A builder of welding cells needs an arc welding robot arm for trailer frames, racks and farm machinery. These frames are up to 3 m long. Its customers cannot find enough welders, and they move cells between jobs by forklift. It will buy 400 floor-mounted six-axis arms a year, each ready to weld, with wire spool, feeder and torch in place. Its own cabinet holds the drives and the welding supply.

The arm works in spatter, grinding dust and splashed water. Welding current must never stray into its metal parts. All axes must hold when power fails. The three main axes need mechanical stops that catch the arm at full speed with its rated load. Parts spent in such a crash may be replaced. An operator changes the spool without tools, and a fitter must be able to replace a wrist motor or the wrist cables on site.

The maker is a machine works that buys its drives. It cannot mill anything longer than 800 mm accurately, and may spend €70,000 on tooling for the whole arm.

| Need | Target or limit |
|---|---|
| Payload, torch included | 6 kg, centred up to 100 mm ahead of the tool face |
| Reach, base axis to wrist centre | 1,880 mm, to the nearest 10 |
| Swing about the base | at least ±150° |
| Speed | main axes 120°/s, wrist axes 250°/s, at least |
| Repeatability | 0.1 mm |
| Mass with full spool | at most 230 kg |
| Wire | 15 kg spool, ISO 544 S300, carried on the arm |
| Feeder | up to 4 kg, four M6 threads |
| Torch | 350 A, 30 mm shank, 20 mm cable |
| Supply, protection | 200 V, IP54 |
| Floor fixing | four M16 on a 300 mm square |
| Works cost without cabinet, feeder and torch | €9,000 |

**Design reasoning**

**What the reach and the load ask**

I number the axes J1 (base) to J6 (tool). J2 stands 155 mm ahead of J1, the lower arm is 725 mm long, and the wrist centre lies 990 mm along and 130 mm above J3. Stretched out, that reaches 155 + 725 + √(990² + 130²) = 1,878 mm.

The worst static case is the whole arm held level. With estimated masses, J2 carries 9.81 × (36 kg × 0.36 m + 24 × 0.73 + 10 × 1.3 + 8 × 2.05) = about 590 N m. At the wrist, J5 holds 6 × 9.81 × 0.209 = 12.3 N m, plus about 1 N m for the wrist itself.

**Where motors and cables go**

| Choice | Taken | Alternative, and why it loses |
|---|---|---|
| J3 drive | motor and gear at the elbow | A linkage from the shoulder takes 10.4 kg off the elbow, or 74 N m off J2. J2 already has 190 N m to spare, and the linkage adds a rod and its bearings. |
| Torch cable | outside the forearm | Inside, the 20 mm cable must share the J4 gear with the wrist leads. The lined gear has 16 mm free at its narrowest. A larger gear and a hollow wrist work against the €9,000. |
| J1 gear | solid, motor on the axis | A hollow gear passes the cables but needs an offset motor and another gear stage. |
| Main links | sand castings | Welded boxes need jigs, stress relief and many hours, 400 times a year. Dies for links of this size would exceed the tooling money. |

The J1 harness therefore runs round the gear. A 34 mm bundle lies in a trough about 70 mm wide in the base and rolls in a U as the turret turns.

**Six drives against their loads**

Motor torque is taken at 80% efficiency for J1 to J3 and 75% for the wrist. The rating is the lower of gear and motor.

| Axis | Needed, N m | Motor through gearing, N m | Rated / peak, N m | Speed |
|---|---|---|---|---|
| J1 | 900 (90 kg m² × 10 rad/s²) | 6.4 × 101 × 0.8 = 517 | 515 / 1,550 | 172°/s |
| J2 | 590 held, about 1,080 at 7 rad/s² | 9.5 × 129 × 0.8 = 980 | 784 / 1,960 | 139°/s |
| J3 | 160 held, about 360 at 12 rad/s² | 4.1 × 81 × 0.8 = 266 | 245 / 612 | 259°/s |
| J4 | 13, wrist bent square | 1.27 × 36/28 × 51 × 0.75 = 62 | 39 / 98 | 294°/s |
| J5 | 14, seal drag included | 0.32 × 80 × 0.75 = 19 | 15 / 29 | 294°/s |
| J6 | 2, torch 137 mm off axis | 0.32 × 28/36 × 50 × 0.75 = 9 | 7 / 23 | 427°/s |

J1 to J3 use cycloidal reducers whose own bearings carry the links. J4 to J6 use strain-wave gears with crossed-roller bearings. Every motor has a brake that closes when power fails.

The tightest part is the J4 bearing, from which the whole forearm hangs. It is rated at 258 N m. With the controller's acceleration limits I estimate 250 N m at most.

**Iron up to the elbow, aluminium beyond it**

Base, turret and lower arm are ductile iron. The lower arm is a hollow box 55 mm thick, with 7 mm walls on its two broad sides. At J2's peak, 1,960 N m on a section modulus of 107,000 mm³ gives 18 MPa. A hit on its stop, 54 kN × 0.119 m = 6,400 N m, gives 60. Ductile iron yields at about 250 MPa, so strength has ample margin.

From the elbow on, the castings are aluminium. In iron the forearm tube alone would weigh nearly 6 kg more. That adds about 18 N m at the J4 bearing, which has only 8 to spare.

The lower arm is 913 mm long, past the milling limit. Its seats are roughed on a router, and pilots and faces are then ground. The pilots centre the gears. Each 6 mm dowel only clocks its gear, in a radial slot, so its exact distance from the centre does not matter.

**Getting wires through J4 and the wrist**

The J4 motor sits beside the axis and drives a hollow tube by belt. A 20 × 1 mm stainless liner inside the tube shields four 5 mm leads. Its two ends open through 16 mm throats with rounded mouths.

The J5 and J6 motors lie across the wrist housing, each with a belt under its own cover. J6's drive crosses J5 through a shaft inside the trunnion and a pair of mitre gears. J5 movement therefore turns J6, and the controller corrects it.

The collar turns 1 mm from the elbow, and the wrist body 1 mm from the J5 gear's case. Left open, both gaps would let splashed water in. At J4, a V-ring on the collar runs greased on the milled end of the elbow's nose. The nose reaches 22 mm past the gear's seat, so the gear's screw heads, which end at 20 mm, lie behind the seal. The lip runs only 0.5 mm inside the nose's cast edge. The pattern is therefore sized so that no nose comes out under 120 mm across, and the casting is centred by its nose for milling. At J5, a 2.5 mm O-ring lies greased in a groove of the wrist body. It has 2.25 mm of room, so the gear's case squeezes it by a tenth. At an estimated 100 N and a friction of 0.25 it drags with 100 × 0.25 × 0.023 = 0.6 N m. The J5 case is set in sealing compound. So is the sleeve of the sealed bearing on the wrist's other side, which has 0.05 mm of room all round in its cheek.

**Stops that are spent in a crash**

- **J1:** a 22 mm pin under the turret meets a padded block on the base. At the drive's peak, 1,550 N m / 0.185 m = 8.4 kN. Over 34.5 mm, on 1,045 mm³, that is 277 MPa, elastic for tempered 42CrMo4, which yields at about 750. A full-speed hit bends the block.
- **J2 and J3:** raised sectors on the lower arm meet urethane buffers on cast lugs. J2 brings about 330 J, motor rotor included. At 4.4 kN/mm a buffer takes this in 12 mm.

**Pieces and how they are made**

At 400 a year, patterns and drill jigs pay for themselves.

| Pieces | Material | Process and what it asks |
|---|---|---|
| Base, turret, lower arm | ductile iron | sand cast with cores; draft, 3 mm stock on seats |
| Elbow, cowl, forearm tube, wrist housing, wrist body, wrist covers | aluminium A356 | sand cast, then milled |
| Forearm collar, seal cap | aluminium 6061 | turned, drilled |
| Drive tube, trunnion, cross shaft, bearing sleeve, tool flange | steel C45 | turned, then drilled or milled |
| Stop pin; stop block | 42CrMo4; S235 | turned; milled |
| Lead liner | stainless 304 | sawn tube, ends countersunk |
| Feeder bracket, torch bracket, torch clamp, hose clamps | aluminium 6061 | sawn stock, milled |
| Spool bracket, guide strip, box plate, lid, motor plates | S235 | laser cut; strip folded |
| Connector box, spool guard | DC01 | laser cut; box folded, guard rolled and welded |
| Rear plate, side cover | aluminium 5052 | laser cut |
| Belt guard, feeder insulator; liner bush, spool retainer | acetal | laser cut; turned |
| Insulating disc | phenolic laminate | turned |
| Gaskets, stop pads | NBR; foam at the box | steel-rule die |
| Battery board | FR4 | etched, components placed |

Motors, reducers, belts, pulleys, mitre gears, bearings, seals, buffers, connectors, feeder, torch and spool hub are bought.

**Keeping welding current out, and wire at hand**

Current and gas enter at the turret's hood and run in a 36 mm hose outside the arm. The torch sits in an insulating jacket, and a laminate disc and bushes separate its bracket from the flange. The feeder stands on an 8 mm acetal plate with bushed screws.

The spool sits on the turret with its axis 404 mm above the floor, so the lift is low. One wing screw holds it.

**Building and servicing it**

1. Lower the turret, with the J1 gear fitted, onto the base and bolt it from below. Add the J1 motor, then the J2 drive and the lower arm.
2. Build the elbow on a bench and bolt it on. Add collar, forearm tube and wrist housing.
3. Pull in the forearm harness. Fit the wrist body, its gears, and the motors with their belts.
4. Plug in, close the covers, grease, then mount spool, feeder, hose and torch.

Both wrist motors plug into sockets under the far wrist cover. The forearm harness ends there and at plugs behind the elbow's side cover, so a motor is changed without it. To change the harness, the J6 motor comes out first.

**Check against the brief**

| Target | Verdict |
|---|---|
| 6 kg, 100 mm ahead | J5 not yet shown, at an estimated 14 of 15 N m: weigh the wrist and measure seal drag, and fit a larger gear if it is over; J4 bearing to be tested, at about 250 of 258 N m, with lower acceleration limits if the forearm weighs more |
| Reach 1,880 mm | met: 1,878, to the nearest 10 |
| Swing ±150° | met: ±170° |
| 120 and 250°/s | met by rating: slowest 139 and 294°/s; under load to be tested |
| Repeatability 0.1 mm | to be tested |
| 230 kg | not yet shown: 208 kg is an estimate; to be summed piece by piece, then weighed |
| Spool, tool-free change | met: 50 mm hub, one wing screw |
| Feeder, torch | met: four bushed M6 screws; 350 A torch, 30 mm clamp bore, 20 mm cable |
| 200 V | met: all six motors are 200 V types |
| IP54 | to be tested; a V-ring closes the gap at J4, and an O-ring the one at J5 |
| Floor fixing | met: four 18 mm holes on 300 |
| Moves by forklift | open: jolts on the J4 bearing to be worked out for a folded pose |
| No welding current in the arm's metal | insulated at torch, feeder and wire guide; to be tested |
| Holding without power | six brakes; to be tested |
| Stops at full speed | J4 gear to be worked out (below), then all to be tested; buffers or J1 block, and the J4 gear if damaged, are then replaced |
| Wrist motor and cables on site | met: both plug in |
| €9,000 and €70,000 | not costed, which must be done before release; served by sand castings, the solid J1 gear and the outside torch cable |

An emergency stop at peak torque, or a hit on a stop, can exceed the J4 bearing's rating. Before release, the buyer's cabinet must therefore be set to brake all axes on an emergency stop before it cuts the power, at a longer stopping distance, with the shares that J1 to J3 take of their acceleration limits adding up to 1 at most. In a power failure the brakes close at once, and before release that moment must be checked against the bearing's static rating. A hit on a stop may spend the J4 gear, but the full-speed test must show that the forearm stays on. J3's short buffer peaks at 60 kN × 0.098 m = 5,900 N m. On 20 kg m² that is some 290 rad/s², or about 3,300 N m at the J4 bearing. Its rollers and screws must be worked out for this before the test, and a softer buffer or larger gear chosen if they would part.

The outside hose and torch cable can snag, and spatter can burn them. Both risks are open: the loops must be run through all axis ranges, and guides or spatter sleeves added where needed.

Trade-offs I accept:

- J4 to J6 have only the controller's limits.
- The tool flange is not an ISO 9409 face.
- The guard band's edges are brushed by hand.

design.py (build123d, millimetres) builds the pieces and their assembly, and ends with product, the parts list, where each made piece names the folder of its shop programs. Its other words: bodies: what moves as one, the first standing still; joins: how the copies of a body hold; joints: a tree, each at 0 in the pose drawn; couples: gears, screws, belts and cables; cables: drawn only; order: each copy with the way it comes from, and how far; show: about six seconds of the product at work; stands: false if it is held, hung or bolted down; mounted: what a wall, door or bench holds; yearly: how many are made in a year; spec: the ratings, loads, sizes and flows of such a product; drives: what moves each axis; tools: tool points with their payload. Part 1 of 5:

FILE: design.py
"""Six-axis arc welding robot, 6 kg, 1,880 mm reach, dressed with spool, wire feeder and MIG torch."""

import math
from collections import namedtuple
from functools import cache

from build123d import *


# ---------------------------------------------------------------- skeleton
SHOULDER = (-155, 440)  # J2 ahead of J1, and above the floor
ARM, DROP, FOREARM, HAND = 725, 130, 990, 109  # J2 to J3, J3 to the J4 axis, J3 to the wrist centre, wrist centre to flange
LEAN, DIP, BEND = 40, 18, 48
ORIGIN = (0, 0)
DRAFT, STOCK, LEAD = 1.2, 3, 0.5  # of castings; machining stock; lead-in chamfer
EDGE_BREAK = 0.3  # chamfer on the open cut edges of pieces too large to tumble; where the mill cuts it, it is not drawn
NIP, SLIP = 0.02, 0.06  # interference of a bearing's outer ring; play of a bought reducer's h7 spigot
JIG_POINT = 118  # of the drills in a jig, whose reamers go as deep as they do
PITCH = {2.5: 0.45, 3: 0.5, 4: 0.7, 5: 0.8, 6: 1, 8: 1.25, 10: 1.5, 12: 1.75, 16: 1.5, 20: 1.5, 30: 1.5, 32: 1.5}  # from M16 up they are gland threads
BUSH_FLANGE, BUSH_HIGH = {4: 9.5, 6: 16}, 2
GASKET, GASKET_SET = 1, 0.8  # flat rubber, free and squeezed
CLEAR = {2.5: 2.9, 3: 3.4, 4: 4.5, 5: 5.5, 6: 6.6, 8: 9, 10: 11, 12: 13.5}


def polar(r, angle, at=ORIGIN):
    return at[0] + r * math.cos(math.radians(angle)), at[1] + r * math.sin(math.radians(angle))


def ring(pcd, count, start=0, at=ORIGIN):
    return [polar(pcd / 2, start + 360 * k / count, at) for k in range(count)]


def grid(wide, high, at=ORIGIN):
    return [(at[0] + u * wide / 2, at[1] + v * high / 2) for u, v in ((1, 1), (-1, 1), (-1, -1), (1, -1))]


# Machined features. side: the face that the tool comes from; level: that face's coordinate;
# points lie in (y, z) on an X side, (x, z) on a Y side and (x, y) on a Z side.
Flat = namedtuple("Flat", "name side level window stock corner", defaults=(STOCK + 2, 0))
Patch = namedtuple("Patch", "name side level corners stock corner")  # a flat with slanted edges
Seat = namedtuple("Seat", "name side level at d depth rough over fit", defaults=(0, 0, False))
Holes = namedtuple("Holes", "name side level points d depth kind through bore sink over point frame", defaults=("plain", False, None, 0, 0, 140, Location()))


def plain(name, side, level, points, screw, depth, **more):
    return Holes(name, side, level, points, CLEAR[screw], depth, "plain", True, **more)


def bushed(name, side, level, points, screw, depth, sunk):
    """For a screw in an insulating bush, which keeps the welding current out of the arm."""
    return Holes(name, side, level, points, screw + 2.2, depth, "plain", True, (BUSH_FLANGE[screw] + 0.5, sunk))


def tapped(name, side, level, points, thread, depth, through=False, **more):
    return Holes(name, side, level, points, thread, depth, "tap", through, **more)


def reamed(name, side, level, points, d, depth, through=False, **more):
    return Holes(name, side, level, points, d, depth, "ream", through, **more)


def zero_mark(side, level, at, depth=2):
    """One of the two dimples that stand in line across a joint when it is at its zero."""
    return Holes("zero mark", side, level, [at], 3, depth, over=1, point=JIG_POINT)


# ---------------------------------------------------------------- bought drives, to catalogue sizes
Motor = namedtuple("Motor", "frame pilot pilot_high pcd screw flange shaft shaft_long stator brake encoder cap")
J1_MOTOR = Motor(110, 95, 5, 130, 8, 12, 22, 55, 140, 55, 45, 90)
J2_MOTOR = Motor(130, 110, 5, 145, 8, 12, 22, 55, 145, 50, 41, 76)
J3_MOTOR = Motor(120, 95, 5, 130, 8, 12, 19, 35, 95, 50, 38, 102)
J4_MOTOR = Motor(60, 50, 3, 70, 4, 8, 14, 25, 72, 34, 24, 56)
WRIST_MOTOR = Motor(40, 30, 2.5, 45, 3, 7, 8, 19, 52, 28, 20, 38)
FLAT_DEEP = 0.5  # flats for set screws
# Cycloidal units, measured from the output face toward the motor
Cycloid = namedtuple("Cycloid", "flange body long flange_from flange_to pcd screw pilot pilot_high out_pcd out_screw hub seal seal_wide motor_face")
SIZE_80 = Cycloid(189, 160, 74, 18, 38, 175, 8, 140, 5, 110, 12, 40, 55, 8, 116)
SIZE_25 = Cycloid(133, 113, 62, 14, 30, 123, 5, 94, 4, 68, 8, 30, 45, 7, 94)
CASE_SCREWS, OUTPUT_SCREWS, DOWEL, CORD = 16, 9, 6, 2.5
DOWEL_SUNK, DOWEL_SLOT = 10, (8, DOWEL + 0.05, 7)  # the dowel is pressed so far into the output; length, width and depth of the slot that takes the rest
BELT_PITCH, BELT_WIDE, BELT_BACK, BELT_LINE = 5, 9, 1.7, 0.57  # HTD 5M
SMALL_TEETH, LARGE_TEETH = 28, 36
PULLEY_RIM, PULLEY_WIDE, GROOVE, GROOVE_DEEP, PULLEY_RECESS = 1, 12, 3.2, 2.2, 3
KEYS, KEY_LONG = {8: (2, 1.2), 14: (5, 3), 30: (3, 1.8)}, 8  # DIN 6885 keys by shaft: width, depth in the shaft; the thin drive tube takes a small one
END_SCREW, END_WASHER = {8: 3, 14: 5}, {8: (12, 1), 14: (20, 1.5)}  # by shaft: they draw a pulley against its shoulder
MITRE_TEETH, MITRE_FACE, MITRE_BACK, MITRE_HUB, MITRE_BORE, MITRE_PIN, MITRE_PIN_AT = 20, 4.3, 21, 16, 6, 2, 16.5  # module 1


def case_ring(unit, at=ORIGIN):
    return ring(unit.pcd, CASE_SCREWS, 180 / CASE_SCREWS, at)


def output_ring(unit):
    return ring(unit.out_pcd, OUTPUT_SCREWS)


def output_dowel(unit):
    return [(-unit.out_pcd / 2, 0)]


def dowel_slot(name, side, face, unit, at=ORIGIN):
    """The pilot centres a reducer's output and the dowel only clocks it, so the dowel stands in a radial slot."""
    (u, v), (long, wide, deep) = output_dowel(unit)[0], DOWEL_SLOT
    x, y, floor = at[0] + u, at[1] + v, face - deep * (1 if side[0] == "+" else -1)
    return Flat(name, side, floor, (x - long / 2, y - wide / 2, x + long / 2, y + wide / 2), deep, wide / 2 - 0.01)


def motor_ring(motor, at=ORIGIN):
    return ring(motor.pcd, 4, 45, at)


def motor_seat(name, side, level, at, motor, unit):
    """Pilot, lip seal seat and passage for the input gear, behind a motor's pad."""
    step = (motor.pilot_high + 1) * (1 if side[0] == "+" else -1)
    return [Seat(f"{name} motor pilot", side, level, at, motor.pilot, motor.pilot_high + 1, fit=True),
            Seat(f"{name} seal seat", side, level - step, at, unit.seal, unit.seal_wide + 2, fit=True),
            Seat(f"{name} gear passage", side, level - step, at, unit.hub + 6, 26)]


def pulley_radius(teeth):
    return teeth * BELT_PITCH / math.pi / 2 - BELT_LINE


def keyway(shaft, middle):
    wide, deep = KEYS[shaft]
    return Flat("keyway", "+X", shaft / 2 - deep, (-wide / 2, middle - KEY_LONG / 2, wide / 2, middle + KEY_LONG / 2), deep, wide / 2 - 0.01)


# ---------------------------------------------------------------- base and connector box
FOOT, FOOT_HIGH, FOOT_PAD, FOOT_RELIEF = 340, 28, 66, 3
DRUM_R, DRUM_TOP, DRUM_WALL, FLOOR_TOP = 161, 165, 10, 13
RIM_D, RIM_BORE, RIM_TOP, V_RING = 306, 297, DRUM_TOP + 6, (6.5, 8)  # the drum's rim carries the V-ring that seals J1 under the turret's skirt
J1_FACE, PEDESTAL_R, PEDESTAL_DECK = 113, 79, 93
DUCT_END, DUCT_HALF, DUCT_TOP = 203, 120, 120
# J1 stop: the drive's peak of 8.4 kN leaves pin (275 MPa) and web (150 MPa) elastic. A run-in at full speed, 450 J, crushes a pad and bends the web
# at about 22 kN within 8 degrees, and the block is then changed.
STOP_R, STOP_SEAT, STOP_TOP, STOP_AT = 185, 123, 178, (187, 0)
STOP_FOOT, STOP_WEB, STOP_PAD, STOP_SUNK = (30, 108, 15), 18, (30, 33, 10), 8.5  # foot and pads
ANCHORS, LIFTING = grid(300, 300), grid(252, 304)  # 4 x M16 floor pattern
STOP_SCREWS = [(STOP_AT[0], y) for y in (-44, -28, 28, 44)]
BOX_POSTS = grid(216, 72, (0, 62))
BOX_PLATE, BOX_POST, BOX_WIDE, BOX_HIGH, BOX_MID, BOX_SHEET = 5, 80, 260, 148, 86, 2
BOX_FRONT = DUCT_END + GASKET_SET + BOX_PLATE
BOX_INSIDE, BOX_END = BOX_FRONT + BOX_POST, BOX_FRONT + BOX_POST + BOX_SHEET
DUCT_MOUTH = (-96, FLOOR_TOP + 3, 96, DUCT_TOP - 14, 10)
FOAM, FOAM_SET, FOAM_WIDE = 4, 2.7, 7  # the posts stop the box where its gasket is squeezed by a third
BOX_RIM, PLATE_SIZE = BOX_FRONT + FOAM_SET, (BOX_WIDE + 4, BOX_HIGH + 4)
POWER_SOCKET, SIGNAL_SOCKET, GREASE_UNION = (0, 44), (20, 98), (-76, 84)
SOCKET_FLANGE, SOCKET_CUT, SOCKET_HOLES = (140, 43), (112, 35), (130, 32)  # heavy-duty connector, size 24B
SOCKET_SCREWS = [p for at in (POWER_SOCKET, SIGNAL_SOCKET) for p in grid(*SOCKET_HOLES, at)]
BOARD, BOARD_HOLES, BOARD_AT, BOARD_POST, BOARD_THICK = (92, 40), (84, 32), (-60, 135), 6, 1.6
CELL_AT = -12
CELL_RIVETS = [(CELL_AT - s * 23.25, s * 6) for s in (-1, 1)]  # of the holder for an AA cell
BUNDLE, BUNDLE_R, CLIP_ANGLE, HARNESS_POST = 34, (115, 118), -72, 20  # the harness in the trough, and its clips on base and turret
TRUNKS, CLIP_THICK, CLIP_FOOT, CLIP_POST = 25, 2, 7, 60  # the two trunks side by side; a clip's band, and from its ring to its screw
CLIP_R = [r + BUNDLE / 2 + CLIP_THICK + CLIP_FOOT for r in BUNDLE_R]
CLIP_SCREWS, FLOOR_TIES = [polar(r, CLIP_ANGLE) for r in CLIP_R], ring(2 * CLIP_R[0], 4, CLIP_ANGLE)  # the ties hold the casting on the mill, and are plugged afterwards
LUG, PLATE_EARTH, BOX_EARTH, BASE_EARTH = 1, (40, 130), (-30, 138), (100, 70)  # earth lugs and their screws
OUTLET_FACE, J1_OUTLET = 78, (19, 101)  # used grease leaves J1 by a hose to the back of the connector box
BASE_WORK = [
    *(Flat("foot pad", "-Z", 0, (x - FOOT_PAD / 2 - 3, y - FOOT_PAD / 2 - 3, x + FOOT_PAD / 2 + 3, y + FOOT_PAD / 2 + 3)) for x, y in grid(FOOT - FOOT_PAD, FOOT - FOOT_PAD)),
    Seat("pedestal top", "+Z", J1_FACE + SIZE_80.pilot_high - 1, ORIGIN, 2 * PEDESTAL_R + 10, 0, rough=50, over=STOCK + 1),
    Seat("reducer pilot", "+Z", J1_FACE + SIZE_80.pilot_high - 1, ORIGIN, SIZE_80.pilot + SLIP, SIZE_80.pilot_high - 1, rough=50, fit=True),
    Flat("stop pad", "+Z", STOP_SEAT, (DRUM_R, -66, DUCT_END + 8, 66), corner=8),
    Flat("duct flange", "+X", DUCT_END, (-DUCT_HALF - 5, -5, DUCT_HALF + 5, STOP_SEAT + 5)),
    Holes("anchor holes", "+Z", FOOT_HIGH, ANCHORS, 18, FOOT_HIGH, through=True),
    tapped("lifting threads", "+Z", FOOT_HIGH, LIFTING, 10, FOOT_HIGH + STOCK, True),
    reamed("floor dowels", "-Z", 0, [(-152, -122), (-152, 122)], 12, 16),
    plain("reducer screws", "-Z", PEDESTAL_DECK - 2, output_ring(SIZE_80), 12, J1_FACE - PEDESTAL_DECK + 2, bore=(20, 2)),
    dowel_slot("dowel slot", "+Z", J1_FACE, SIZE_80),
    tapped("harness clip and tie points", "-Z", FOOT_RELIEF, FLOOR_TIES, 8, FLOOR_TOP - FOOT_RELIEF, True, over=1),
    tapped("earth screw", "-Z", FOOT_RELIEF, [BASE_EARTH], 5, FLOOR_TOP - FOOT_RELIEF, True, over=1),
    zero_mark("-Y", 3 - DRUM_R, (0, DRUM_TOP - 5)),
    tapped("stop block", "+Z", STOP_SEAT, STOP_SCREWS, 8, 17, True),
    tapped("box posts", "+X", DUCT_END, BOX_POSTS, 6, 12),
    tapped("grease outlet", "+X", OUTLET_FACE, [J1_OUTLET], 8, 14, over=3),
    Holes("grease way", "+X", OUTLET_FACE, [J1_OUTLET], 5, 66, through=True, over=3),
]
STOP_WORK = [plain("screw holes", "+Z", STOP_SEAT + STOP_FOOT[2], STOP_SCREWS, 8, STOP_FOOT[2], bore=(14, STOP_SUNK))]

# ---------------------------------------------------------------- turret
SKIRT_R, SKIRT_FOOT, DISC_R, DISC_TOP, DISC_UNDER = 168, 168, 160, 226, 216
LIP_FACE, LIP_FACE_D = DRUM_TOP + V_RING[1], RIM_D + 18  # the recess in the skirt where the V-ring runs
J1_SEAT, J1_PAD = J1_FACE + SIZE_80.flange_to, J1_FACE + SIZE_80.motor_face
J2_FACE = 96  # y of the J2 output face
CHEEK_FAR, J2_PAD = J2_FACE - SIZE_80.flange_to, J2_FACE - SIZE_80.motor_face
CHEEK_R, RECESS_R, CHEEK_BACK, CHEEK_WALL = 97, 90, -71, 9
CHEEK_FRONT = [(-238, 400), (-220, 266), (-178, 208)]
CHEEK_SWEEP = [(-14, 570), (-37, 400), (-92, 205)]  # the near face, in (y, z)
WELL_TOP, WELL_NEAR, WELL_FAR = 326, -112, 76
TRUNK_CLIP = (-30, 262)  # holds the trunks before their loop over J2
HOOD_END, HOOD_HALF, HOOD_FOOT, HOOD_FLOOR, HOOD_TOP, LID = 207, 55, 182, 191, 262, 4
LID_AT, LID_FACE, LID_SIZE, HOOD_MOUTH = (150, 0), 92, (112, 106, 5), (86, 76, 8)
LID_UNDER, LID_TOP = HOOD_TOP + GASKET_SET, HOOD_TOP + GASKET_SET + LID
LID_SCREWS = grid(100, 92, LID_AT)
ENTRY_AT, ENTRY, ENTRY_CUT = (135, 0), (58, 98, 16), (36, 65)  # split cable entry frame, size 10B, which passes cables with their plugs on
ENTRY_SCREWS = grid(32, 83, ENTRY_AT)
# The J1 harness: each cable's diameter as sold, its place in the bundle (outward, upward) and its grommet in the entry frame
Lead = namedtuple("Lead", "d place grommet")
HARNESS = {"J1 power": Lead(12, (-10, -2), (126, 0)), "J2 power": Lead(12, (4, -10), (144, -21)), "power trunk": Lead(15, (6, 7), (144, 21)),
           "J1 encoder": Lead(6, (0, -1.8), (144, 0)), "J2 encoder": Lead(6, (-6, -12), (126, -21)), "signal trunk": Lead(10, (-7, 9.5), (126, 21)),
           "feeder": Lead(6, (13, -4), None), "earth": Lead(4, (12, -9), None)}
HOSE_FOOT, HOSE_FACE, HOSE_BORE = (176, 222), HOOD_HALF + 3, 26.5
WELD_SOCKET, GAS_SOCKET, SUPPLY_FACE = (-24, 230), (10, 236), HOOD_END + 3  # welding current and gas come in at the hood, apart from the harness
HOOD_EARTH, WELL_EARTH, WELL_DRAIN = (180, -25), (50, 262), (60, DISC_TOP + 5)
PIN_SEAT, PIN_SHANK, PIN_DEEP, PIN_LONG = 200, 22, 26, 60
# J2 and J3 stops: a sector of the lower arm runs into a urethane buffer, which lies against a lug of the casting and is changed after a run-in.
# At full speed with the rated load, rotors counted, J2 brings 330 J and J3 206 J. A long buffer, of 4.4 kN/mm, takes them in 12 and 10 mm, and the short one J3's in 7 mm.
# The peaks of 54 and 60 kN bend the iron lug with 115 MPa and the aluminium lug with 70
Buffer = namedtuple("Buffer", "axis r angle sense long")  # its face lies on the radius at that angle, and looks round the axis in that sense
BUFFER_WIDE, BUFFER_HIGH, BUFFER_LONG, BUFFER_SHORT, BUFFER_FLOOR = 30, 20, 30, 15, 5
BUFFER_LEDGE = CHEEK_FAR  # it keeps the buffer from turning on its screw
LUG_TOP, J2_LUG_FOOT = BUFFER_LEDGE + BUFFER_HIGH, 36
J2_BUFFERS = [Buffer(SHOULDER, 119, -74, -1, BUFFER_LONG), Buffer(SHOULDER, 119, -28, 1, BUFFER_LONG)]
J1_GREASE = (0, -64)
J2_GREASE = ring(146, 2, 90, SHOULDER)  # the ports above and below the J2 motor
MARK_PAD = -SKIRT_R  # the face of the zero mark's pad is flush with the skirt's foot, so that it passes the stop block as cast
TIE_POINTS = [polar(139, a) for a in (-135, 55, 145)]  # they hold the casting on the mill, and are plugged afterwards
CHEEK_HOLES = [(-154, 309), (-117, 272)]
SPOOL_SCREWS = grid(35, 53, (4.5, 277.5))
CLAMP_SPAN, CLAMP_WIDE, CLAMP_HIGH, CLAMP_FOOT, CLAMP_THICK, HOSE = 46, 58, 28, 24, 14, 36


def beside(buffer, out, back):
    """A place so far outward from the middle of a buffer's face, and so far behind it."""
    return polar(back, buffer.angle - 90 * buffer.sense, polar(buffer.r + out, buffer.angle, buffer.axis))


def buffer_seat(buffer):
    """The middle of the face that a buffer lies against; x points outward, and z along the buffer."""
    (x, z), out, along = beside(buffer, 0, buffer.long), polar(1, buffer.angle), polar(buffer.sense, buffer.angle + 90)
    return Plane((x, LUG_TOP - BUFFER_HIGH / 2, z), (out[0], 0, out[1]), (along[0], 0, along[1])).location


def stop_work(buffers):
    """The top of a stop lug, and a seat and a thread for each of its two buffers."""
    half, middle = BUFFER_WIDE / 2 + 11, tuple(sum(v) / 2 for v in zip(*(beside(b, 4, b.long) for b in buffers)))
    return [Seat("stop lug", "+Y", LUG_TOP, middle, 86, 0, over=STOCK + 1),
            *(Patch("buffer seat", "+Y", BUFFER_LEDGE, [beside(b, out, back) for out, back in ((half, -6), (half, b.long), (-half, b.long), (-half, -6))], BUFFER_HIGH + 1, 8) for b in buffers),
            *(tapped("buffer screw", "+Z", 0, [ORIGIN], 5, 12, frame=buffer_seat(b), point=JIG_POINT) for b in buffers)]


TURRET_WORK = [
    Seat("J1 case face", "-Z", J1_SEAT, ORIGIN, 204, 0, rough=148, over=STOCK + 1),
    Seat("J1 case bore", "-Z", J1_SEAT, ORIGIN, SIZE_80.body + SLIP, 38, rough=148, fit=True),
    Flat("stop pin face", "-Z", PIN_SEAT, (-STOP_R - 24, -36, -SKIRT_R - 1, 36), corner=10),
    Flat("supply face", "+X", SUPPLY_FACE, (-HOOD_HALF, 208, HOOD_HALF, HOOD_TOP)),
    Flat("J1 motor pad", "+Z", J1_PAD, (-56, -68, 70, 68), corner=25),
    *motor_seat("J1", "+Z", J1_PAD, ORIGIN, J1_MOTOR, SIZE_80),
    Flat("lid face", "+Z", HOOD_TOP, (LID_FACE, -HOOD_HALF - 8, HOOD_END + 8, HOOD_HALF + 8)),
    Seat("J2 case face", "+Y", CHEEK_FAR, SHOULDER, 204, 0, rough=148, over=STOCK + 1),
    Seat("J2 case bore", "+Y", CHEEK_FAR, SHOULDER, SIZE_80.body + SLIP, 38, rough=148, fit=True),
    *stop_work(J2_BUFFERS),
    Seat("hose gland face", "+Y", HOSE_FACE, HOSE_FOOT, 48, 0, over=STOCK + 1),
    Seat("J2 motor pad", "-Y", J2_PAD, SHOULDER, 174, 0, over=STOCK + 1),
    *motor_seat("J2", "-Y", J2_PAD, SHOULDER, J2_MOTOR, SIZE_80),
    Flat("spool bracket face", "-Y", WELL_NEAR, (-40, 234, 95, WELL_TOP + 10)),
    tapped("J1 case screws", "-Z", J1_SEAT, case_ring(SIZE_80), 8, 18),
    reamed("stop pin", "-Z", PIN_SEAT, [(-STOP_R, 0)], PIN_SHANK, PIN_DEEP + 1),
    tapped("J1 motor screws", "+Z", J1_PAD, motor_ring(J1_MOTOR), 8, 16),
    tapped("lid screws", "+Z", HOOD_TOP, LID_SCREWS, 5, 10),
    tapped("harness clip and tie points", "+Z", DISC_TOP, [CLIP_SCREWS[1], *TIE_POINTS], 8, 11, True, over=3),
    tapped("J2 case screws", "+Y", CHEEK_FAR, case_ring(SIZE_80, SHOULDER), 8, 18),
    tapped("welding socket", "+X", SUPPLY_FACE, [WELD_SOCKET], 20, 11, True),
    tapped("gas union", "+X", SUPPLY_FACE, [GAS_SOCKET], 16, 11, True),
    tapped("earth screw", "+Y", WELL_FAR, [WELL_EARTH], 5, 7, True),
    Holes("well drain", "+Y", WELL_FAR, [WELL_DRAIN], 8, 7, through=True),
    zero_mark("-Y", MARK_PAD, (0, SKIRT_FOOT + 6)),
    zero_mark("-X", SHOULDER[0] - CHEEK_R + 1, (CHEEK_FAR - 5, SHOULDER[1])),
    tapped("trunk clip", "+Y", WELL_FAR, [TRUNK_CLIP], 8, 7, True),
    tapped("hose gland", "+Y", HOSE_FACE, [HOSE_FOOT], 32, 11, True),
    tapped("J2 motor screws", "-Y", J2_PAD, motor_ring(J2_MOTOR, SHOULDER), 8, 16),
    tapped("spool bracket screws", "-Y", WELL_NEAR, SPOOL_SCREWS, 8, 15, True),
    *(Holes("transport holes", side, level, CHEEK_HOLES, 8, deep, through=True) for side, level, deep in (("+Y", CHEEK_FAR, 14), ("-Y", -80, 34))),
    tapped("lifting thread", "-Y", -74, [(-186, 269)], 12, 14, True, over=3),
    tapped("earth screw", "+Z", HOOD_FLOOR, [HOOD_EARTH], 5, HOOD_FLOOR - HOOD_FOOT, True),
    tapped("J1 grease port", "+Z", DISC_TOP, [J1_GREASE], 8, 11),
    Holes("J1 grease way", "+Z", DISC_TOP, [J1_GREASE], 4, 25, through=True),
    tapped("J2 grease port", "-Y", -10, J2_GREASE, 8, 11),
    Holes("J2 grease way", "-Y", -10, J2_GREASE, 4, 24, through=True),
]

# ---------------------------------------------------------------- lower arm: z along it from J2, x toward its back
ARM_NEAR, ARM_MID, ARM_FAR, ARM_WALL = 82, 110, 137, 7
ARM_HUBS, ARM_PARTING = (106, 82), 102
ARM_FRONT = [(-88, 85), (-69, 160), (-50, 230), (-42, 300), (-43, 400), (-49, 510), (-60, 610), (-74, 690)]
ARM_BACK = [(116, 90), (120, 190), (124, 340), (119, 460), (107, 570), (94, 665)]
ELBOW_AXIS = (0, ARM)
J3_FACE = 86  # y of the J3 output face
ARM_SKIRT, SECTOR_FACE = 62, 63
STOP_SECTORS = [(ORIGIN, 98, 127, 53, 130), (ELBOW_AXIS, 82, 114, -112, -64)]  # what the buffers meet past the ends of the ranges
J2_DECK, J3_DECK = 116, 102  # under the heads of the output screws
ARM_CLAMPS = [(50, 290), (42, 500)]
ARM_CLAMP_SCREWS = [(x + s * CLAMP_SPAN / 2, z) for x, z in ARM_CLAMPS for s in (-1, 1)]
ARM_SLOTS = [(0, 70, 200), (0, 545, 670)]  # x, from, to of the two harness slots
ARM_PAD, ARM_CLIPS = ARM_FAR + 2, [(33, 95), (33, 640)]  # the clips keep the trunks off the edges of the slots
ARM_EARTH = [(40, 190), (36, 550)]


def hub_work(name, unit, at, face, deck, marked):
    """The recess for a reducer's case, its pilot, dowel slot, screw ring and zero mark, in a hub of the lower arm."""
    floor, here = face - unit.pilot_high, lambda points: [(at[0] + x, at[1] + z) for x, z in points]
    way_x = 1 if marked == "+X" else -1
    return [Seat(f"{name} case recess", "-Y", ARM_SKIRT, at, unit.flange + 2, floor - ARM_SKIRT, rough=40, over=1),
            Seat(f"{name} output pilot", "-Y", floor, at, unit.pilot + SLIP, unit.pilot_high, rough=40, fit=True),
            dowel_slot(f"{name} dowel slot", "-Y", face, unit, at),
            plain(f"{name} output screws", "+Y", deck + 2, here(output_ring(unit)), unit.out_screw, deck + 2 - face, bore=(unit.out_screw + 8, 2)),
            tapped(f"{name} grease port", "+Y", deck + 2, [at], 10, deck + 2 - face, True),
            zero_mark(marked, way_x * (unit.flange / 2 + 6.5), (ARM_SKIRT + 5, at[1]))]


ARM_WORK = [
    *hub_work("J2", SIZE_80, ORIGIN, J2_FACE, J2_DECK, "-X"),
    *hub_work("J3", SIZE_25, ELBOW_AXIS, J3_FACE, J3_DECK, "+X"),
    *(Flat("hose clamp pad", "+Y", ARM_PAD, (x - 38, z - 20, x + 38, z + 20)) for x, z in ARM_CLAMPS),
    tapped("hose clamp screws", "+Y", ARM_PAD, ARM_CLAMP_SCREWS, 5, 9, True),
    tapped("lower trunk clip", "+Y", ARM_FAR, ARM_CLIPS[:1], 8, 12),
    tapped("upper trunk clip", "+Y", ARM_FAR, ARM_CLIPS[1:], 8, 12, True),
    tapped("earth screws", "+Y", ARM_FAR, ARM_EARTH, 5, ARM_WALL, True),
]

# ---------------------------------------------------------------- elbow: origin on J3, x toward the rear
J4_AXIS = (0, DROP)
ELBOW_FRONT, ELBOW_REAR, ELBOW_NEAR, ELBOW_FAR, ELBOW_HALF = -120, 90, -106, 53, 52
ELBOW_HUB_R, J3_SEAT, J3_PAD = 72, J3_FACE - SIZE_25.flange_to, J3_FACE - SIZE_25.motor_face
NOSE_D, NOSE_END, J4_SEAT, DECK, NOSE_BLEND = 120, -148, -126, 202, 12  # the nose reaches past the heads of the J4 case screws, and the collar's V-ring runs on its end
CHUCKING = LUG_TOP + 5.8 - J3_SEAT  # a spigot on the hub that stands past the stop lug, holds the casting for its first cut, and is milled off
BULKHEAD, J4_CENTRES, J4_PLATE = 30, 67.2, 4  # a 295 mm belt
J4_MOTOR_AXIS = (-J4_CENTRES, DROP)
J4_PLATE_SCREWS = grid(26, 76, J4_MOTOR_AXIS)
J4_BELT, J4_SET_SCREW = 50, 38  # x of the belt's middle, and of the screw in the hub of the tube's pulley
# Hollow strain-wave unit, size 25, from its mounting face forward
J4_FLANGE, J4_FLANGE_HIGH, J4_PCD, J4_SPIGOT, J4_OUTPUT, J4_LONG, J4_OUT_PCD, J4_BORE, J4_HUB, J4_HUB_PCD, J4_HUB_BACK = 110, 16, 102, 68, 86, 42, 74, 29, 48, 40, 20
J4_CASE_RING, J4_OUT_RING, J4_HUB_RING = ring(J4_PCD, 12, 15), ring(J4_OUT_PCD, 12, 15), ring(J4_HUB_PCD, 6, 30)
J4_BEARING, J4_FLOAT = (30, 42, 7), 1  # the reducer locates the drive tube, so the outer ring of its rear bearing slides in an H7 seat
J3_BUFFERS = [Buffer(ORIGIN, 98, 107, -1, BUFFER_LONG), Buffer(ORIGIN, 98, 162.5, 1, BUFFER_SHORT)]  # the short one stops the forearm before the turret
# The lower arm sweeps all of the far wall behind x = -99. A cowl on that wall reaches forward under it, and carries the two connectors where it never comes;
# their angled plugs reach past the arm's far face, so that the trunks stay beyond it
COWL_AT, COWL_HEAD, COWL_FLOOR, COWL_TOP, COWL_WALL, CONNECTOR_PITCH = (-128, 125), (46, 90), NOSE_D / 2 + 4, 98, 4, 44
COWL_FOOT, COWL_SEAT, COWL_ROOF, COWL_MOUTH = J3_SEAT + GASKET_SET, 63, ARM_NEAR - 4, (-112, 101, -84, 165, 3)
COWL_FLANGE, COWL_SCREWS = [(-121, 69), (-98, 69), (-69, 104), (-69, 181), (-121, 181)], [(-115.5, 74.5), (-74.5, 108), (-74.5, 175.5), (-115.5, 175.5)]
ELBOW_POWER, ELBOW_SIGNAL = ((COWL_AT[0], COWL_AT[1] + s * CONNECTOR_PITCH / 2) for s in (-1, 1))
TRUNK_THREAD, PLUG_THREAD, PLUG_NUT, PLUG_OUTLET, PLUG_TURN = 32, 30, 10, (42, 54), 15  # the outlet lies so far from the plug's axis and from the cowl, and is turned toward J3
ELBOW_EARTH = (-116, 61)
COWL_WORK = [Flat("joint face", "-Y", COWL_FOOT, (-124, 66, -66, 184)), Flat("connector face", "+Y", COWL_TOP, (-154, 77, -102, 173)),
             tapped("connectors", "+Y", COWL_TOP, [ELBOW_POWER, ELBOW_SIGNAL], TRUNK_THREAD, 8, True),
             plain("screw holes", "+Y", COWL_SEAT + 1, COWL_SCREWS, 4, COWL_SEAT + 1 - COWL_FOOT, bore=(8, 1), over=STOCK)]
J3_GLANDS, J3_GREASE, TEST_PORT = [(72, -74), (72, -42)], (17, 0), (-85, DROP)  # glands and grease port
# A hand hole in the far wall opens on the plugs of J4, J5 and J6, three for power and three for the encoders
HAND_HOLE, SIDE_COVER, SIDE_SCREWS = (-45, 116, 15, 170, 6), (-58, 109, 29, 177, 5), grid(75, 46, (-14.5, 143))
SOCKET_BLOCKS, SOCKET_BLOCK, SOCKET_PITCH, SOCKET_AXIS = [(-64, 123), (-64, 155)], (-5, 31), 10, 15  # their feet; from and to along x; between plugs; plugs off the wall
BLOCK_SCREWS, ELBOW_WALL = [(0, -9), (0, 9)], 6
SOCKET_BLOCK_SCREWS = [(x + u, z + v) for x, z in SOCKET_BLOCKS for u, v in BLOCK_SCREWS]
# The belt guard carries the bush of the lead liner, and the comb along its far edge grips the leads of J3, J5 and J6
BELT_GUARD, BELT_GUARD_THICK, GUARD_POSTS, GUARD_POST, PLATE_POST = 59, 5, [(18, DROP + s * 36) for s in (-1, 1)], 30, 25
GUARD_SCREWS = [*GUARD_POSTS, J4_PLATE_SCREWS[1]]
COMB_EDGE, GUARD_EAR = ELBOW_FAR - ELBOW_WALL - 2, DROP + 43  # the comb and the upper ears stay 2 from the elbow's walls, which are left as cast
# The liner turns in a fixed bush that covers its end. The bush's throat is narrower than the liner's bore and opens in a bell, as does the collar's at the other end,
# so the wrist leads touch no edge of the tube
LINER, LINER_WALL, THROAT, BELL = 20, 1, 16, 3.5
GUARD_FACE, LINER_BUSH, BUSH_RIM = BELT_GUARD + BELT_GUARD_THICK, 26, (42, 4)
LINER_END, BUSH_END, BUSH_SCREWS = GUARD_FACE - 1, GUARD_FACE + BUSH_RIM[1], ring(34, 2, 90)
BUSH_OUTSIDE = [(LINER_BUSH / 2 - 0.1, BELT_GUARD - 1), (LINER_BUSH / 2 - 0.1, GUARD_FACE), (BUSH_RIM[0] / 2, GUARD_FACE), (BUSH_RIM[0] / 2, BUSH_END)]
BUSH_INSIDE = [(LINER / 2 + 0.15, BELT_GUARD - 1), (LINER / 2 + 0.15, GUARD_FACE), (THROAT / 2, GUARD_FACE), (THROAT / 2, BUSH_END, BELL)]
BUSH_WORK = [plain("screw holes", "+Z", BUSH_END, BUSH_SCREWS, 3, BUSH_RIM[1])]
BELT_GUARD_WORK = [tapped("bush screws", "+Z", BELT_GUARD_THICK, [(y, DROP + z) for y, z in BUSH_SCREWS], 3, BELT_GUARD_THICK, True)]
COMB = {"J3 power": (8, 39, 103), "J3 encoder": (6, 41, 115), "J5 power": (5, 41, 137), "J6 power": (5, 41, 145), "J5 encoder": (5, 41, 153), "J6 encoder": (5, 41, 161)}  # diameter, y, z
REAR_SCREWS = [(y, DROP + s * 44.5) for y in (-98.5, -20, 45.5) for s in (-1, 1)]
REAR_PLATE, REAR_LIP = 3, 2
FEEDER_SCREWS, DECK_PADS, DECK_PAD, DECK_RELIEF = grid(60, 36, (-28, 0)), (-99, 47), 18, 3  # the feeder's rail stands on two pads across the deck
DECK_SCREWS, DECK_TAIL = [(x, s * y) for x, y in ((DECK_PADS[0], 21), (75, 14)) for s in (-1, 1)], 44  # the rear pair stands behind the feeder, on a narrow tail of its pad
ELBOW_WORK = [
    Seat("J3 case face", "+Y", J3_SEAT, ORIGIN, 150, 0, rough=100, over=CHUCKING + 1),
    Seat("J3 case bore", "+Y", J3_SEAT, ORIGIN, SIZE_25.body + SLIP, 34, rough=100, fit=True),
    *stop_work(J3_BUFFERS),
    Patch("cowl face", "+Y", J3_SEAT, [(-123, 56), (-105, 56), (-60, 110.5), (-60, 194), (-123, 194)], STOCK + 2, 8),
    Flat("side cover face", "+Y", J3_SEAT, (-76, 104, 36, 184), corner=10),
    Flat("J3 motor pad", "-Y", J3_PAD, (-76, -76, 76, 70), corner=10),
    *motor_seat("J3", "-Y", J3_PAD, ORIGIN, J3_MOTOR, SIZE_25),
    Seat("nose face", "-X", NOSE_END, J4_AXIS, NOSE_D + 8, 0, rough=56, over=STOCK + 1),
    Seat("J4 case recess", "-X", NOSE_END, J4_AXIS, J4_FLANGE + 1, J4_SEAT - NOSE_END, rough=56),
    Seat("J4 case pilot", "-X", J4_SEAT, J4_AXIS, J4_SPIGOT, 16, rough=56, fit=True),
    Flat("rear face", "+X", ELBOW_REAR, (ELBOW_NEAR - 6, DROP - ELBOW_HALF - 6, ELBOW_FAR + 6, DROP + ELBOW_HALF + 6)),
    Flat("motor plate pads", "+X", BULKHEAD, (-91, DROP - 44, -33, DROP + 44), corner=6),
    Seat("bearing boss", "+X", BULKHEAD, J4_AXIS, 58, 0, rough=28, over=STOCK + 1),
    Seat("bearing seat", "+X", BULKHEAD, J4_AXIS, J4_BEARING[1], J4_BEARING[2] + J4_FLOAT, rough=28, fit=True),
    Seat("drive tube passage", "+X", BULKHEAD, J4_AXIS, 39, 14, rough=28),
    Flat("feeder deck", "+Z", DECK, (-116, -44, 92, 44)),
    Flat("deck relief", "+Z", DECK - DECK_RELIEF, (DECK_PADS[0] + DECK_PAD / 2, -44, DECK_PADS[1] - DECK_PAD / 2, 44), DECK_RELIEF),
    *(Flat("tail relief", "+Z", DECK - DECK_RELIEF, (DECK_PADS[1] + DECK_PAD / 2, y, ELBOW_REAR + 14, y + 28), DECK_RELIEF, 10) for y in (DECK_TAIL / 2, -DECK_TAIL / 2 - 28)),
    tapped("J3 case screws", "+Y", J3_SEAT, case_ring(SIZE_25), 5, 16),
    tapped("side cover screws", "+Y", J3_SEAT, SIDE_SCREWS, 4, 10, True),
    plain("socket block screws", "+Y", J3_SEAT, SOCKET_BLOCK_SCREWS, 3, 9),
    tapped("cowl screws", "+Y", J3_SEAT, COWL_SCREWS, 4, 8),
    tapped("set screw access", "+Y", ELBOW_FAR, [(J4_SET_SCREW, DROP)], 10, 6, True),
    tapped("J3 motor screws", "-Y", J3_PAD, motor_ring(J3_MOTOR), 8, 16),
    tapped("leak test port", "-Y", ELBOW_NEAR, [TEST_PORT], 5, 6, True),
    tapped("J4 case screws", "-X", J4_SEAT, [(y, DROP + z) for y, z in J4_CASE_RING], 4, 10),
    tapped("rear plate screws", "+X", ELBOW_REAR, REAR_SCREWS, 4, 10),
    tapped("motor plate screws", "+X", BULKHEAD, J4_PLATE_SCREWS, 5, 12, True),
    tapped("guard posts", "+X", BELT_GUARD - GUARD_POST, GUARD_POSTS, 5, 11, True),
    tapped("earth screw", "+Y", ELBOW_FAR - 1, [ELBOW_EARTH], 5, 10),
    zero_mark("-Y", -NOSE_D / 2, (NOSE_END + 4, DROP), 1.5),
    zero_mark("+X", ELBOW_HUB_R - 1, (J3_SEAT - 6, 0)),
    tapped("J3 grease port", "+X", ELBOW_HUB_R - 1, [J3_GREASE], 8, 10, over=2),
    Holes("J3 grease way", "+X", ELBOW_HUB_R - 1, [J3_GREASE], 4, 26, through=True),
    tapped("feeder bracket screws", "+Z", DECK, DECK_SCREWS, 6, 14),
    tapped("J3 glands", "-Z", DROP - ELBOW_HALF, J3_GLANDS, 20, 7, True, bore=(29, 2), over=1),
]

# ---------------------------------------------------------------- J4 drive and forearm: the forearm's origin is the wrist centre
DRIVE_FRONT, DRIVE_FLANGE, DRIVE_END, DRIVE_BORE = J4_SEAT + J4_HUB_BACK, 5, 56, 24
DRIVE_OUTSIDE = [(14.49, DRIVE_FRONT - 3), (14.49, DRIVE_FRONT), (J4_HUB / 2, DRIVE_FRONT), (J4_HUB / 2, DRIVE_FRONT + DRIVE_FLANGE), (16.5, DRIVE_FRONT + DRIVE_FLANGE),
                 (16.5, BULKHEAD - J4_BEARING[2]), (15.005, BULKHEAD - J4_BEARING[2]), (15.005, BULKHEAD + 2), (14.98, BULKHEAD + 3), (14.98, DRIVE_END)]
DRIVE_INSIDE = [(DRIVE_BORE / 2, DRIVE_FRONT - 3), (DRIVE_BORE / 2, DRIVE_END)]
DRIVE_WORK = [plain("hub screws", "+Z", DRIVE_FRONT + DRIVE_FLANGE, J4_HUB_RING, 3, DRIVE_FLANGE),
              Flat("set screw flat", "+X", 15 - FLAT_DEEP, (-8, J4_SET_SCREW - 4, 8, J4_SET_SCREW + 4)), keyway(J4_BEARING[0], J4_BELT)]
# The collar lies along z from the J4 mounting face forward.
COLLAR_BACK, COLLAR_FACE, COLLAR_PILOT = J4_SEAT - NOSE_END + 1, 54, 56
COLLAR_SEAL, COLLAR_SHOULDER = 106, J4_SEAT - NOSE_END + V_RING[1]  # the seat of the V-ring that seals J4, and the shoulder behind it
TUBE_RING = [polar(50.5, 45 + 90 * k + s * 16) for k in range(4) for s in (-1, 1)]
TUBE_DOWEL = [(48, 0)]
COLLAR_OUTSIDE = [(COLLAR_SEAL / 2, COLLAR_BACK), (COLLAR_SEAL / 2, COLLAR_SHOULDER), (NOSE_D / 2, COLLAR_SHOULDER), (NOSE_D / 2, COLLAR_FACE), (COLLAR_PILOT / 2 - 0.015, COLLAR_FACE), (COLLAR_PILOT / 2 - 0.015, COLLAR_FACE + 4)]
COLLAR_INSIDE = [(44, COLLAR_BACK), (44, J4_LONG - 4), (J4_OUTPUT / 2, J4_LONG - 4), (J4_OUTPUT / 2, J4_LONG), (24, J4_LONG), (24, J4_LONG + 2),
                 (LINER / 2 + 0.03, J4_LONG + 2), (LINER / 2 + 0.03, COLLAR_FACE), (THROAT / 2, COLLAR_FACE), (THROAT / 2, COLLAR_FACE + 4, BELL)]
COLLAR_WORK = [plain("output screws", "+Z", COLLAR_FACE, J4_OUT_RING, 4, COLLAR_FACE - J4_LONG, bore=(8, 5)),
               tapped("forearm screws", "+Z", COLLAR_FACE, TUBE_RING, 6, 14),
               reamed("forearm dowel", "+Z", COLLAR_FACE, TUBE_DOWEL, 4, 7),
               zero_mark("-X", -NOSE_D / 2, (0, COLLAR_SHOULDER + 4), 1.5)]
LINER_WORK = [Holes("countersunk end", side, level, [ORIGIN], THROAT, 2, sink=LINER - LINER_WALL, point=JIG_POINT) for side, level in (("+Z", COLLAR_FACE), ("-Z", J4_SEAT - LINER_END))]
WRIST_REAR, SPIGOT_LONG, SPIGOT_PLAY = 198, 4, 0.03
TUBE_ROOT, TUBE_FLANGE, TUBE_FLANGE_R, TUBE_WALL = FOREARM + J4_SEAT - COLLAR_FACE, 30, 57, 5
TUBE_SEAT = TUBE_ROOT - TUBE_FLANGE + 6.5  # under the heads of the flange screws
TUBE_R, RIB_R, RIB_WIDE, TUBE_SPIGOT, TUBE_BORE = (35, 43), (38, 57), 20, 40, 32  # at the wrist, at the flange
WRIST_RING, WRIST_DOWEL = [polar(27, side * 90 + turn) for side in (-1, 1) for turn in (-37, 0, 37)], [(27, 0)]
# The four wrist leads, and the slit rubber grip that holds them in the tube's mouth; it goes in and out through the wrist housing's motor room
LEAD_PITCH, TUBE_MOUTH, LEAD_GRIP = 8, WRIST_REAR - SPIGOT_LONG, (35, 14)
POCKET_HALF, POCKET_RUN_OUT = 8.5, 15  # from a flange screw to its pocket's wall, and to the open end of a side pocket


def screw_pocket(y, z):
    """Room for a flange screw's head. The four side pockets run out through the flange's rim, and so leave no feather edge."""
    outward, deep = (POCKET_RUN_OUT, 26) if abs(y) > abs(z) else (POCKET_HALF, 18)
    low, high = sorted((y - math.copysign(POCKET_HALF, y), y + math.copysign(outward, y)))
    return Flat("screw pocket", "+Z" if z > 0 else "-Z", z - math.copysign(5.5, z), (TUBE_SEAT - 7.5, low, TUBE_SEAT, high), deep, 3)


TUBE_WORK = [Seat("collar face", "+X", TUBE_ROOT, ORIGIN, 130, 0, rough=48, over=STOCK + 1), Seat("collar pilot", "+X", TUBE_ROOT, ORIGIN, COLLAR_PILOT, 14, rough=48, fit=True),
             plain("flange screws", "+X", TUBE_ROOT, TUBE_RING, 6, TUBE_FLANGE, over=STOCK),
             *(screw_pocket(y, z) for y, z in TUBE_RING),
             Holes("collar dowel", "+X", TUBE_ROOT, TUBE_DOWEL, 4.05, 7),
             Seat("grip seat", "-X", TUBE_MOUTH, ORIGIN, *LEAD_GRIP, rough=TUBE_BORE - 2, fit=True),
             tapped("wrist screws", "-X", WRIST_REAR, WRIST_RING, 6, 15),
             reamed("wrist dowel", "-X", WRIST_REAR, WRIST_DOWEL, 4, 7)]

# ---------------------------------------------------------------- wrist
WRIST_NOSE, WRIST_HALF, WRIST_WAIST, WRIST_SIDE = 40, 46, 92, 45
FORK_GAP, FORK_BOSS, FORK_END, WRIST_WALL, WRIST_BACK = 38, 25, 70, 7, 186  # what moves stays 3 from faces that are left as cast, and the cast neck of the wrist body 4
# Belts of 340 and 465 mm; the J6 motor has the larger pulley, which keeps the teeth of its belt 4.8 from the J5 motor's encoder
J5_CENTRES, J6_CENTRES, WRIST_PLATE, WRIST_BELT = 100, 152.4, 4, WRIST_SIDE + 13.5
PULLEY_SEAT, PULLEY_END = WRIST_SIDE + 5, WRIST_BELT + PULLEY_WIDE / 2 - PULLEY_RECESS  # of the two driven pulleys: shoulder, and floor of the washer's recess
PLATE_SLOTS = grid(60, 37)  # a key reaches them past the larger pulley
COVER_FOOT, COVER_LOW, COVER_HIGH, COVER_RAMP, COVER_WALL, COVER_SEAT = WRIST_SIDE + GASKET_SET, 71, 80, (82, 112), 3.5, WRIST_SIDE + 8
# Three pairs of screws, drawn down on a feeler with about 0.8 N m, squeeze the near and the far cover's gasket by 14 to 20% all round
COVER_SCREWS = {side: [(x, s * z) for x, z in (front, (88, 40.5), (190, 38)) for s in (1, -1)] for side, front in ((-1, (-11, 33)), (1, (24, 35.5)))}
# The motors plug into the forearm's harness under the far cover: J5 into the upper socket block and J6 into the lower, power ahead of encoder
WRIST_SOCKETS, SOCKET_WINDOW, SOCKET_EAR, SOCKET_DEEP, SOCKET_HIGH, MOTOR_PLUG = [(159, s * 30) for s in (1, -1)], (126, -40, 173, 40, 3), 3, 15, 6, 13
EAR_SCREWS = [(19, s * 3.5) for s in (-1, 1)]
WRIST_SOCKET_SCREWS = [(x + u, z + v) for x, z in WRIST_SOCKETS for u, v in EAR_SCREWS]
# Strain-wave units with crossed-roller output bearing and input shaft
J5_BODY, J5_NOSE, J5_SEAT, J5_CUP, J5_END, J5_OUTPUT, J5_FACE = 62, 49, 32, 42, 46, 40, 20  # short cup unit, size 17: 62 across, 10 x M3 on 56
J5_CASE_RING, J5_OUT_RING = ring(56, 10), ring(20, 6, 30)
J6_SEAT, J6_FLANGE, J6_FLANGE_HIGH, J6_BODY, J6_END, J6_SPIGOT, J6_OUTPUT, J6_FACE = 54, 68, 7, 56, 80, 48, 32, 95
J6_CASE_RING, J6_CAP_RING, J6_OUT_RING = ring(62, 12, 15), ring(50.5, 12, 15), ring(23, 6)
BARREL_R, BARREL_HALF, BARREL_BORE, BARREL_FLOOR = 38, 22, 28, 15
J5_RING, J5_GROOVE = 43, BARREL_HALF + 1 - 0.9 * CORD  # bore of the O-ring that seals J5 against the gear's case, which squeezes it by a tenth; floor of its groove
SUPPORT_BEARING, CROSS_BEARING = (25, 42, 9), (8, 16, 5)
TRUNNION_RING, SLEEVE_BORE, SLEEVE_PCD = ring(35, 4, 45), 48, 55
SLEEVE_RING = ring(SLEEVE_PCD, 4, 45)


def plate_screws(centres, side):
    return [(centres + x, side * z) for z, x in PLATE_SLOTS]

def cover_notch(x, z, half):
    """The window round a cover's screw, open to the side, and at the rear corners to the rear too."""
    low, high = sorted((z - math.copysign(half, z), z * 1.5))
    return x - half, low, x + half + (12 if x > WRIST_BACK else 0), high


WRIST_WORK = [
    *(Flat("cover face", side, level, (-WRIST_NOSE - 6, -WRIST_HALF - 6, WRIST_REAR + 10, WRIST_HALF + 6)) for side, level in (("+Y", WRIST_SIDE), ("-Y", -WRIST_SIDE))),
    Seat("J5 case bore", "+Y", WRIST_SIDE, ORIGIN, J5_BODY, WRIST_SIDE - J5_SEAT, rough=42, fit=True),
    Seat("J5 nose passage", "+Y", J5_SEAT, ORIGIN, J5_NOSE + 0.5, 9, rough=42),
    Seat("bearing sleeve bore", "-Y", -WRIST_SIDE, ORIGIN, SLEEVE_BORE, WRIST_SIDE - FORK_BOSS + 4, rough=38, fit=True),
    Flat("forearm face", "+X", WRIST_REAR, (-WRIST_SIDE - 8, -WRIST_HALF - 2, WRIST_SIDE + 8, WRIST_HALF + 2)),
    Seat("forearm pilot", "+X", WRIST_REAR, ORIGIN, TUBE_SPIGOT, 14, rough=30, fit=True),
    tapped("J5 case screws", "+Y", J5_SEAT, [at[::-1] for at in J5_CASE_RING], 3, J5_SEAT - FORK_BOSS, True),
    tapped("J5 motor plate", "+Y", WRIST_SIDE, plate_screws(J5_CENTRES, 1), 4, 8, True),
    tapped("far cover", "+Y", WRIST_SIDE, COVER_SCREWS[1], 4, 8.5),
    tapped("wrist sockets", "+Y", WRIST_SIDE, WRIST_SOCKET_SCREWS, 3, 8, True),
    tapped("bearing sleeve", "-Y", -WRIST_SIDE, SLEEVE_RING, 3, 8),
    tapped("J6 motor plate", "-Y", -WRIST_SIDE, plate_screws(J6_CENTRES, -1), 4, 8, True),
    tapped("near cover", "-Y", -WRIST_SIDE, COVER_SCREWS[-1], 4, 8.5),
    plain("forearm screws", "+X", WRIST_REAR, WRIST_RING, 6, WRIST_REAR - WRIST_BACK),
    Holes("forearm dowel", "+X", WRIST_REAR, WRIST_DOWEL, 4.05, 7),
    tapped("driver access", "-X", FORK_END, WRIST_RING, 12, WRIST_WALL, True),
    zero_mark("-Z", -WRIST_NOSE, (0, -FORK_BOSS - 4)),
]
COVER_WORK = {s: [Flat("joint face", "-Y" if s > 0 else "+Y", s * COVER_FOOT, (-WRIST_NOSE - 6, -WRIST_HALF - 6, WRIST_REAR + 8, WRIST_HALF + 6)),
                  *(Flat("screw notch", "+Y" if s > 0 else "-Y", s * COVER_SEAT, cover_notch(x, z, 4), 24, 3) for x, z in COVER_SCREWS[s]),
                  plain("screw holes", "+Y" if s > 0 else "-Y", s * COVER_SEAT, COVER_SCREWS[s], 4, COVER_SEAT - COVER_FOOT)] for s in (-1, 1)}
# The J5 motor's plate lies between the far cover's two middle bosses, which are milled to let it in
PLATE_ROOM, BOSS_STEP = 72, COVER_SEAT - 2.5
COVER_WORK[1].append(Flat("motor plate relief", "-Y", BOSS_STEP, (J5_CENTRES - 24, -PLATE_ROOM / 2, J5_CENTRES, PLATE_ROOM / 2), 5, 5))
BODY_WORK = [
    *(Seat("barrel face", side, level, ORIGIN, 2 * WRIST_NOSE + 6, 0, over=14) for side, level in (("+Y", BARREL_HALF), ("-Y", -BARREL_HALF))),
    Seat("J5 output pilot", "+Y", BARREL_HALF, ORIGIN, J5_OUTPUT, BARREL_HALF - J5_FACE, fit=True),
    Seat("trunnion bore", "-Y", -BARREL_HALF, ORIGIN, BARREL_BORE, BARREL_HALF + BARREL_FLOOR, fit=True),
    Seat("J6 case face", "-X", -J6_SEAT, ORIGIN, J6_FLANGE + 8, 0, rough=22, over=STOCK + 2),
    Seat("J6 case pilot", "-X", -J6_SEAT, ORIGIN, J6_SPIGOT, 8, rough=22, fit=True),
    plain("J5 output screws", "+Y", J5_FACE, J5_OUT_RING, 4, J5_FACE - BARREL_FLOOR),
    tapped("trunnion screws", "-Y", -BARREL_HALF, TRUNNION_RING, 3, 7),
    tapped("J6 case screws", "-X", -J6_SEAT, J6_CASE_RING, 3, 8),
    zero_mark("-Z", 0.5 - BARREL_R, (0, 4 - BARREL_HALF)),
]
# The trunnion and cross shaft lie along z from the wrist centre toward the near side; their bearing journals are k5
# The pulley's end screw clamps sleeve, inner rings and inner spacer against the shaft's collar. The trunnion's land is shorter than that spacer,
# and the second outer ring slides, so no ball carries the screw's pull
TRUNNION_FLANGE, JOURNAL, TRUNNION_END, INNER_BEARING, OUTER_BEARING, CROSS_FLOAT = 27, 34, 46, 23, 40, 0.1
LAND, CROSS_SEAT, CROSS_SLIDE = INNER_BEARING + CROSS_BEARING[2], (CROSS_BEARING[1] - NIP / 2) / 2, (CROSS_BEARING[1] + NIP / 2) / 2
CIRCLIP_AT, CIRCLIP_GROOVE, CIRCLIP = JOURNAL + SUPPORT_BEARING[2], (23.9, 1.3), 1.2  # DIN 471 for a 25 shaft
TRUNNION_OUTSIDE = [(BARREL_BORE / 2 - 0.01, 19), (BARREL_BORE / 2 - 0.01, BARREL_HALF), (20.5, BARREL_HALF), (20.5, TRUNNION_FLANGE), (14, TRUNNION_FLANGE), (14, JOURNAL), (12.505, JOURNAL), (12.505, TRUNNION_END)]
TRUNNION_INSIDE = [(9, 19), (9, INNER_BEARING - 1), (CROSS_SEAT, INNER_BEARING - 1), (CROSS_SEAT, LAND), (7, LAND),
                   (7, OUTER_BEARING - CROSS_FLOAT), (CROSS_SLIDE, OUTER_BEARING - CROSS_FLOAT), (CROSS_SLIDE, TRUNNION_END)]
TRUNNION_WORK = [plain("screw holes", "+Z", TRUNNION_FLANGE, TRUNNION_RING, 3, TRUNNION_FLANGE - BARREL_HALF)]
# The J5 reducer locates the wrist, so the support bearing's outer ring slides in an H7 steel sleeve, with end float both ways. The sleeve has 0.1 of play in the cheek,
# and is screwed down where the bearing has centred it. Two jacking screws draw it off, and its lip brings the bearing along
J5_FLOAT, SLEEVE_FLANGE, SLEEVE_FLATS, SLEEVE_END = 1, 62, 52, WRIST_SIDE + 3
SLEEVE_LIP, SLEEVE_SEAT = JOURNAL - J5_FLOAT, (SUPPORT_BEARING[1] + NIP) / 2
SLEEVE_OUTSIDE = [(SLEEVE_BORE / 2 - 0.05, SLEEVE_LIP - 2), (SLEEVE_BORE / 2 - 0.05, WRIST_SIDE), (SLEEVE_FLANGE / 2, WRIST_SIDE), (SLEEVE_FLANGE / 2, SLEEVE_END)]
SLEEVE_INSIDE = [(19, SLEEVE_LIP - 2), (19, SLEEVE_LIP), (SLEEVE_SEAT, SLEEVE_LIP), (SLEEVE_SEAT, SLEEVE_END)]
SLEEVE_WORK = [*(Flat("flat", "+Z", WRIST_SIDE - 1, (-22, s * SLEEVE_FLATS / 2, 22, s * SLEEVE_FLANGE)) for s in (-1, 1)),  # they clear the cover's screws
               plain("screw holes", "+Z", SLEEVE_END, SLEEVE_RING, 3, SLEEVE_END - WRIST_SIDE),
               tapped("jacking threads", "+Z", SLEEVE_END, ring(SLEEVE_PCD, 2), 3, SLEEVE_END - WRIST_SIDE, True)]
CROSS_OUTSIDE = [(2.99, 9), (2.99, MITRE_BACK), (5, MITRE_BACK), (5, INNER_BEARING), (4.003, INNER_BEARING), (4.003, WRIST_SIDE + 1), (3.99, WRIST_SIDE + 2), (3.99, PULLEY_END - 0.5)]
WRIST_KEY = PULLEY_SEAT + 1.5 + KEY_LONG / 2
CROSS_WORK = [keyway(WRIST_MOTOR.shaft, WRIST_KEY), Holes("gear pin", "+X", MITRE_BORE / 2, [(0, MITRE_PIN_AT)], MITRE_PIN, MITRE_BORE, through=True),
              tapped("end screw", "+Z", CROSS_OUTSIDE[-1][1], [ORIGIN], 3, 8, point=JIG_POINT)]
# Seal cap, tool flange, disc and torch lie along z from the wrist centre toward the tool.
J6_SEAL = (J6_OUTPUT, 40, 5)
SEAL_CAP_OUTSIDE = [(J6_BODY / 2, J6_END), (J6_BODY / 2, J6_END + 3), (22.5, J6_END + 3), (22.5, 91)]
SEAL_CAP_INSIDE = [(J6_SEAL[1] / 2, J6_END), (J6_SEAL[1] / 2, 88), (17, 88), (17, 91)]
SEAL_CAP_WORK = [plain("screw holes", "+Z", J6_END + 3, J6_CAP_RING, 2.5, 3), zero_mark("+Y", 22.5, (0, 88.5), 0.6)]
TOOL_D, TOOL_RECESS, TOOL_FLOOR, TOOL_RING, TOOL_DOWEL = 55, 45, HAND - 3, ring(37, 6, 30), [(18.5, 0)]  # tool face: 55 and 45 locating diameters, 6 x M4
FLANGE_SUNK = 6  # the heads of its own screws
FLANGE_OUTSIDE = [(TOOL_D / 2, J6_FACE - 3), (TOOL_D / 2, HAND)]
FLANGE_INSIDE = [(J6_OUTPUT / 2, J6_FACE - 3), (J6_OUTPUT / 2, J6_FACE), (5, J6_FACE), (5, TOOL_FLOOR), (TOOL_RECESS / 2, TOOL_FLOOR), (TOOL_RECESS / 2, HAND)]
FLANGE_WORK = [plain("output screws", "+Z", TOOL_FLOOR, J6_OUT_RING, 4, TOOL_FLOOR - J6_FACE, bore=(7.5, FLANGE_SUNK)),
               tapped("tool screws", "+Z", TOOL_FLOOR, TOOL_RING, 4, 10.5),
               reamed("tool dowel", "+Z", TOOL_FLOOR, TOOL_DOWEL, 4, 6),
               zero_mark("+Y", TOOL_D / 2, (0, J6_FACE + 1), 1.5)]
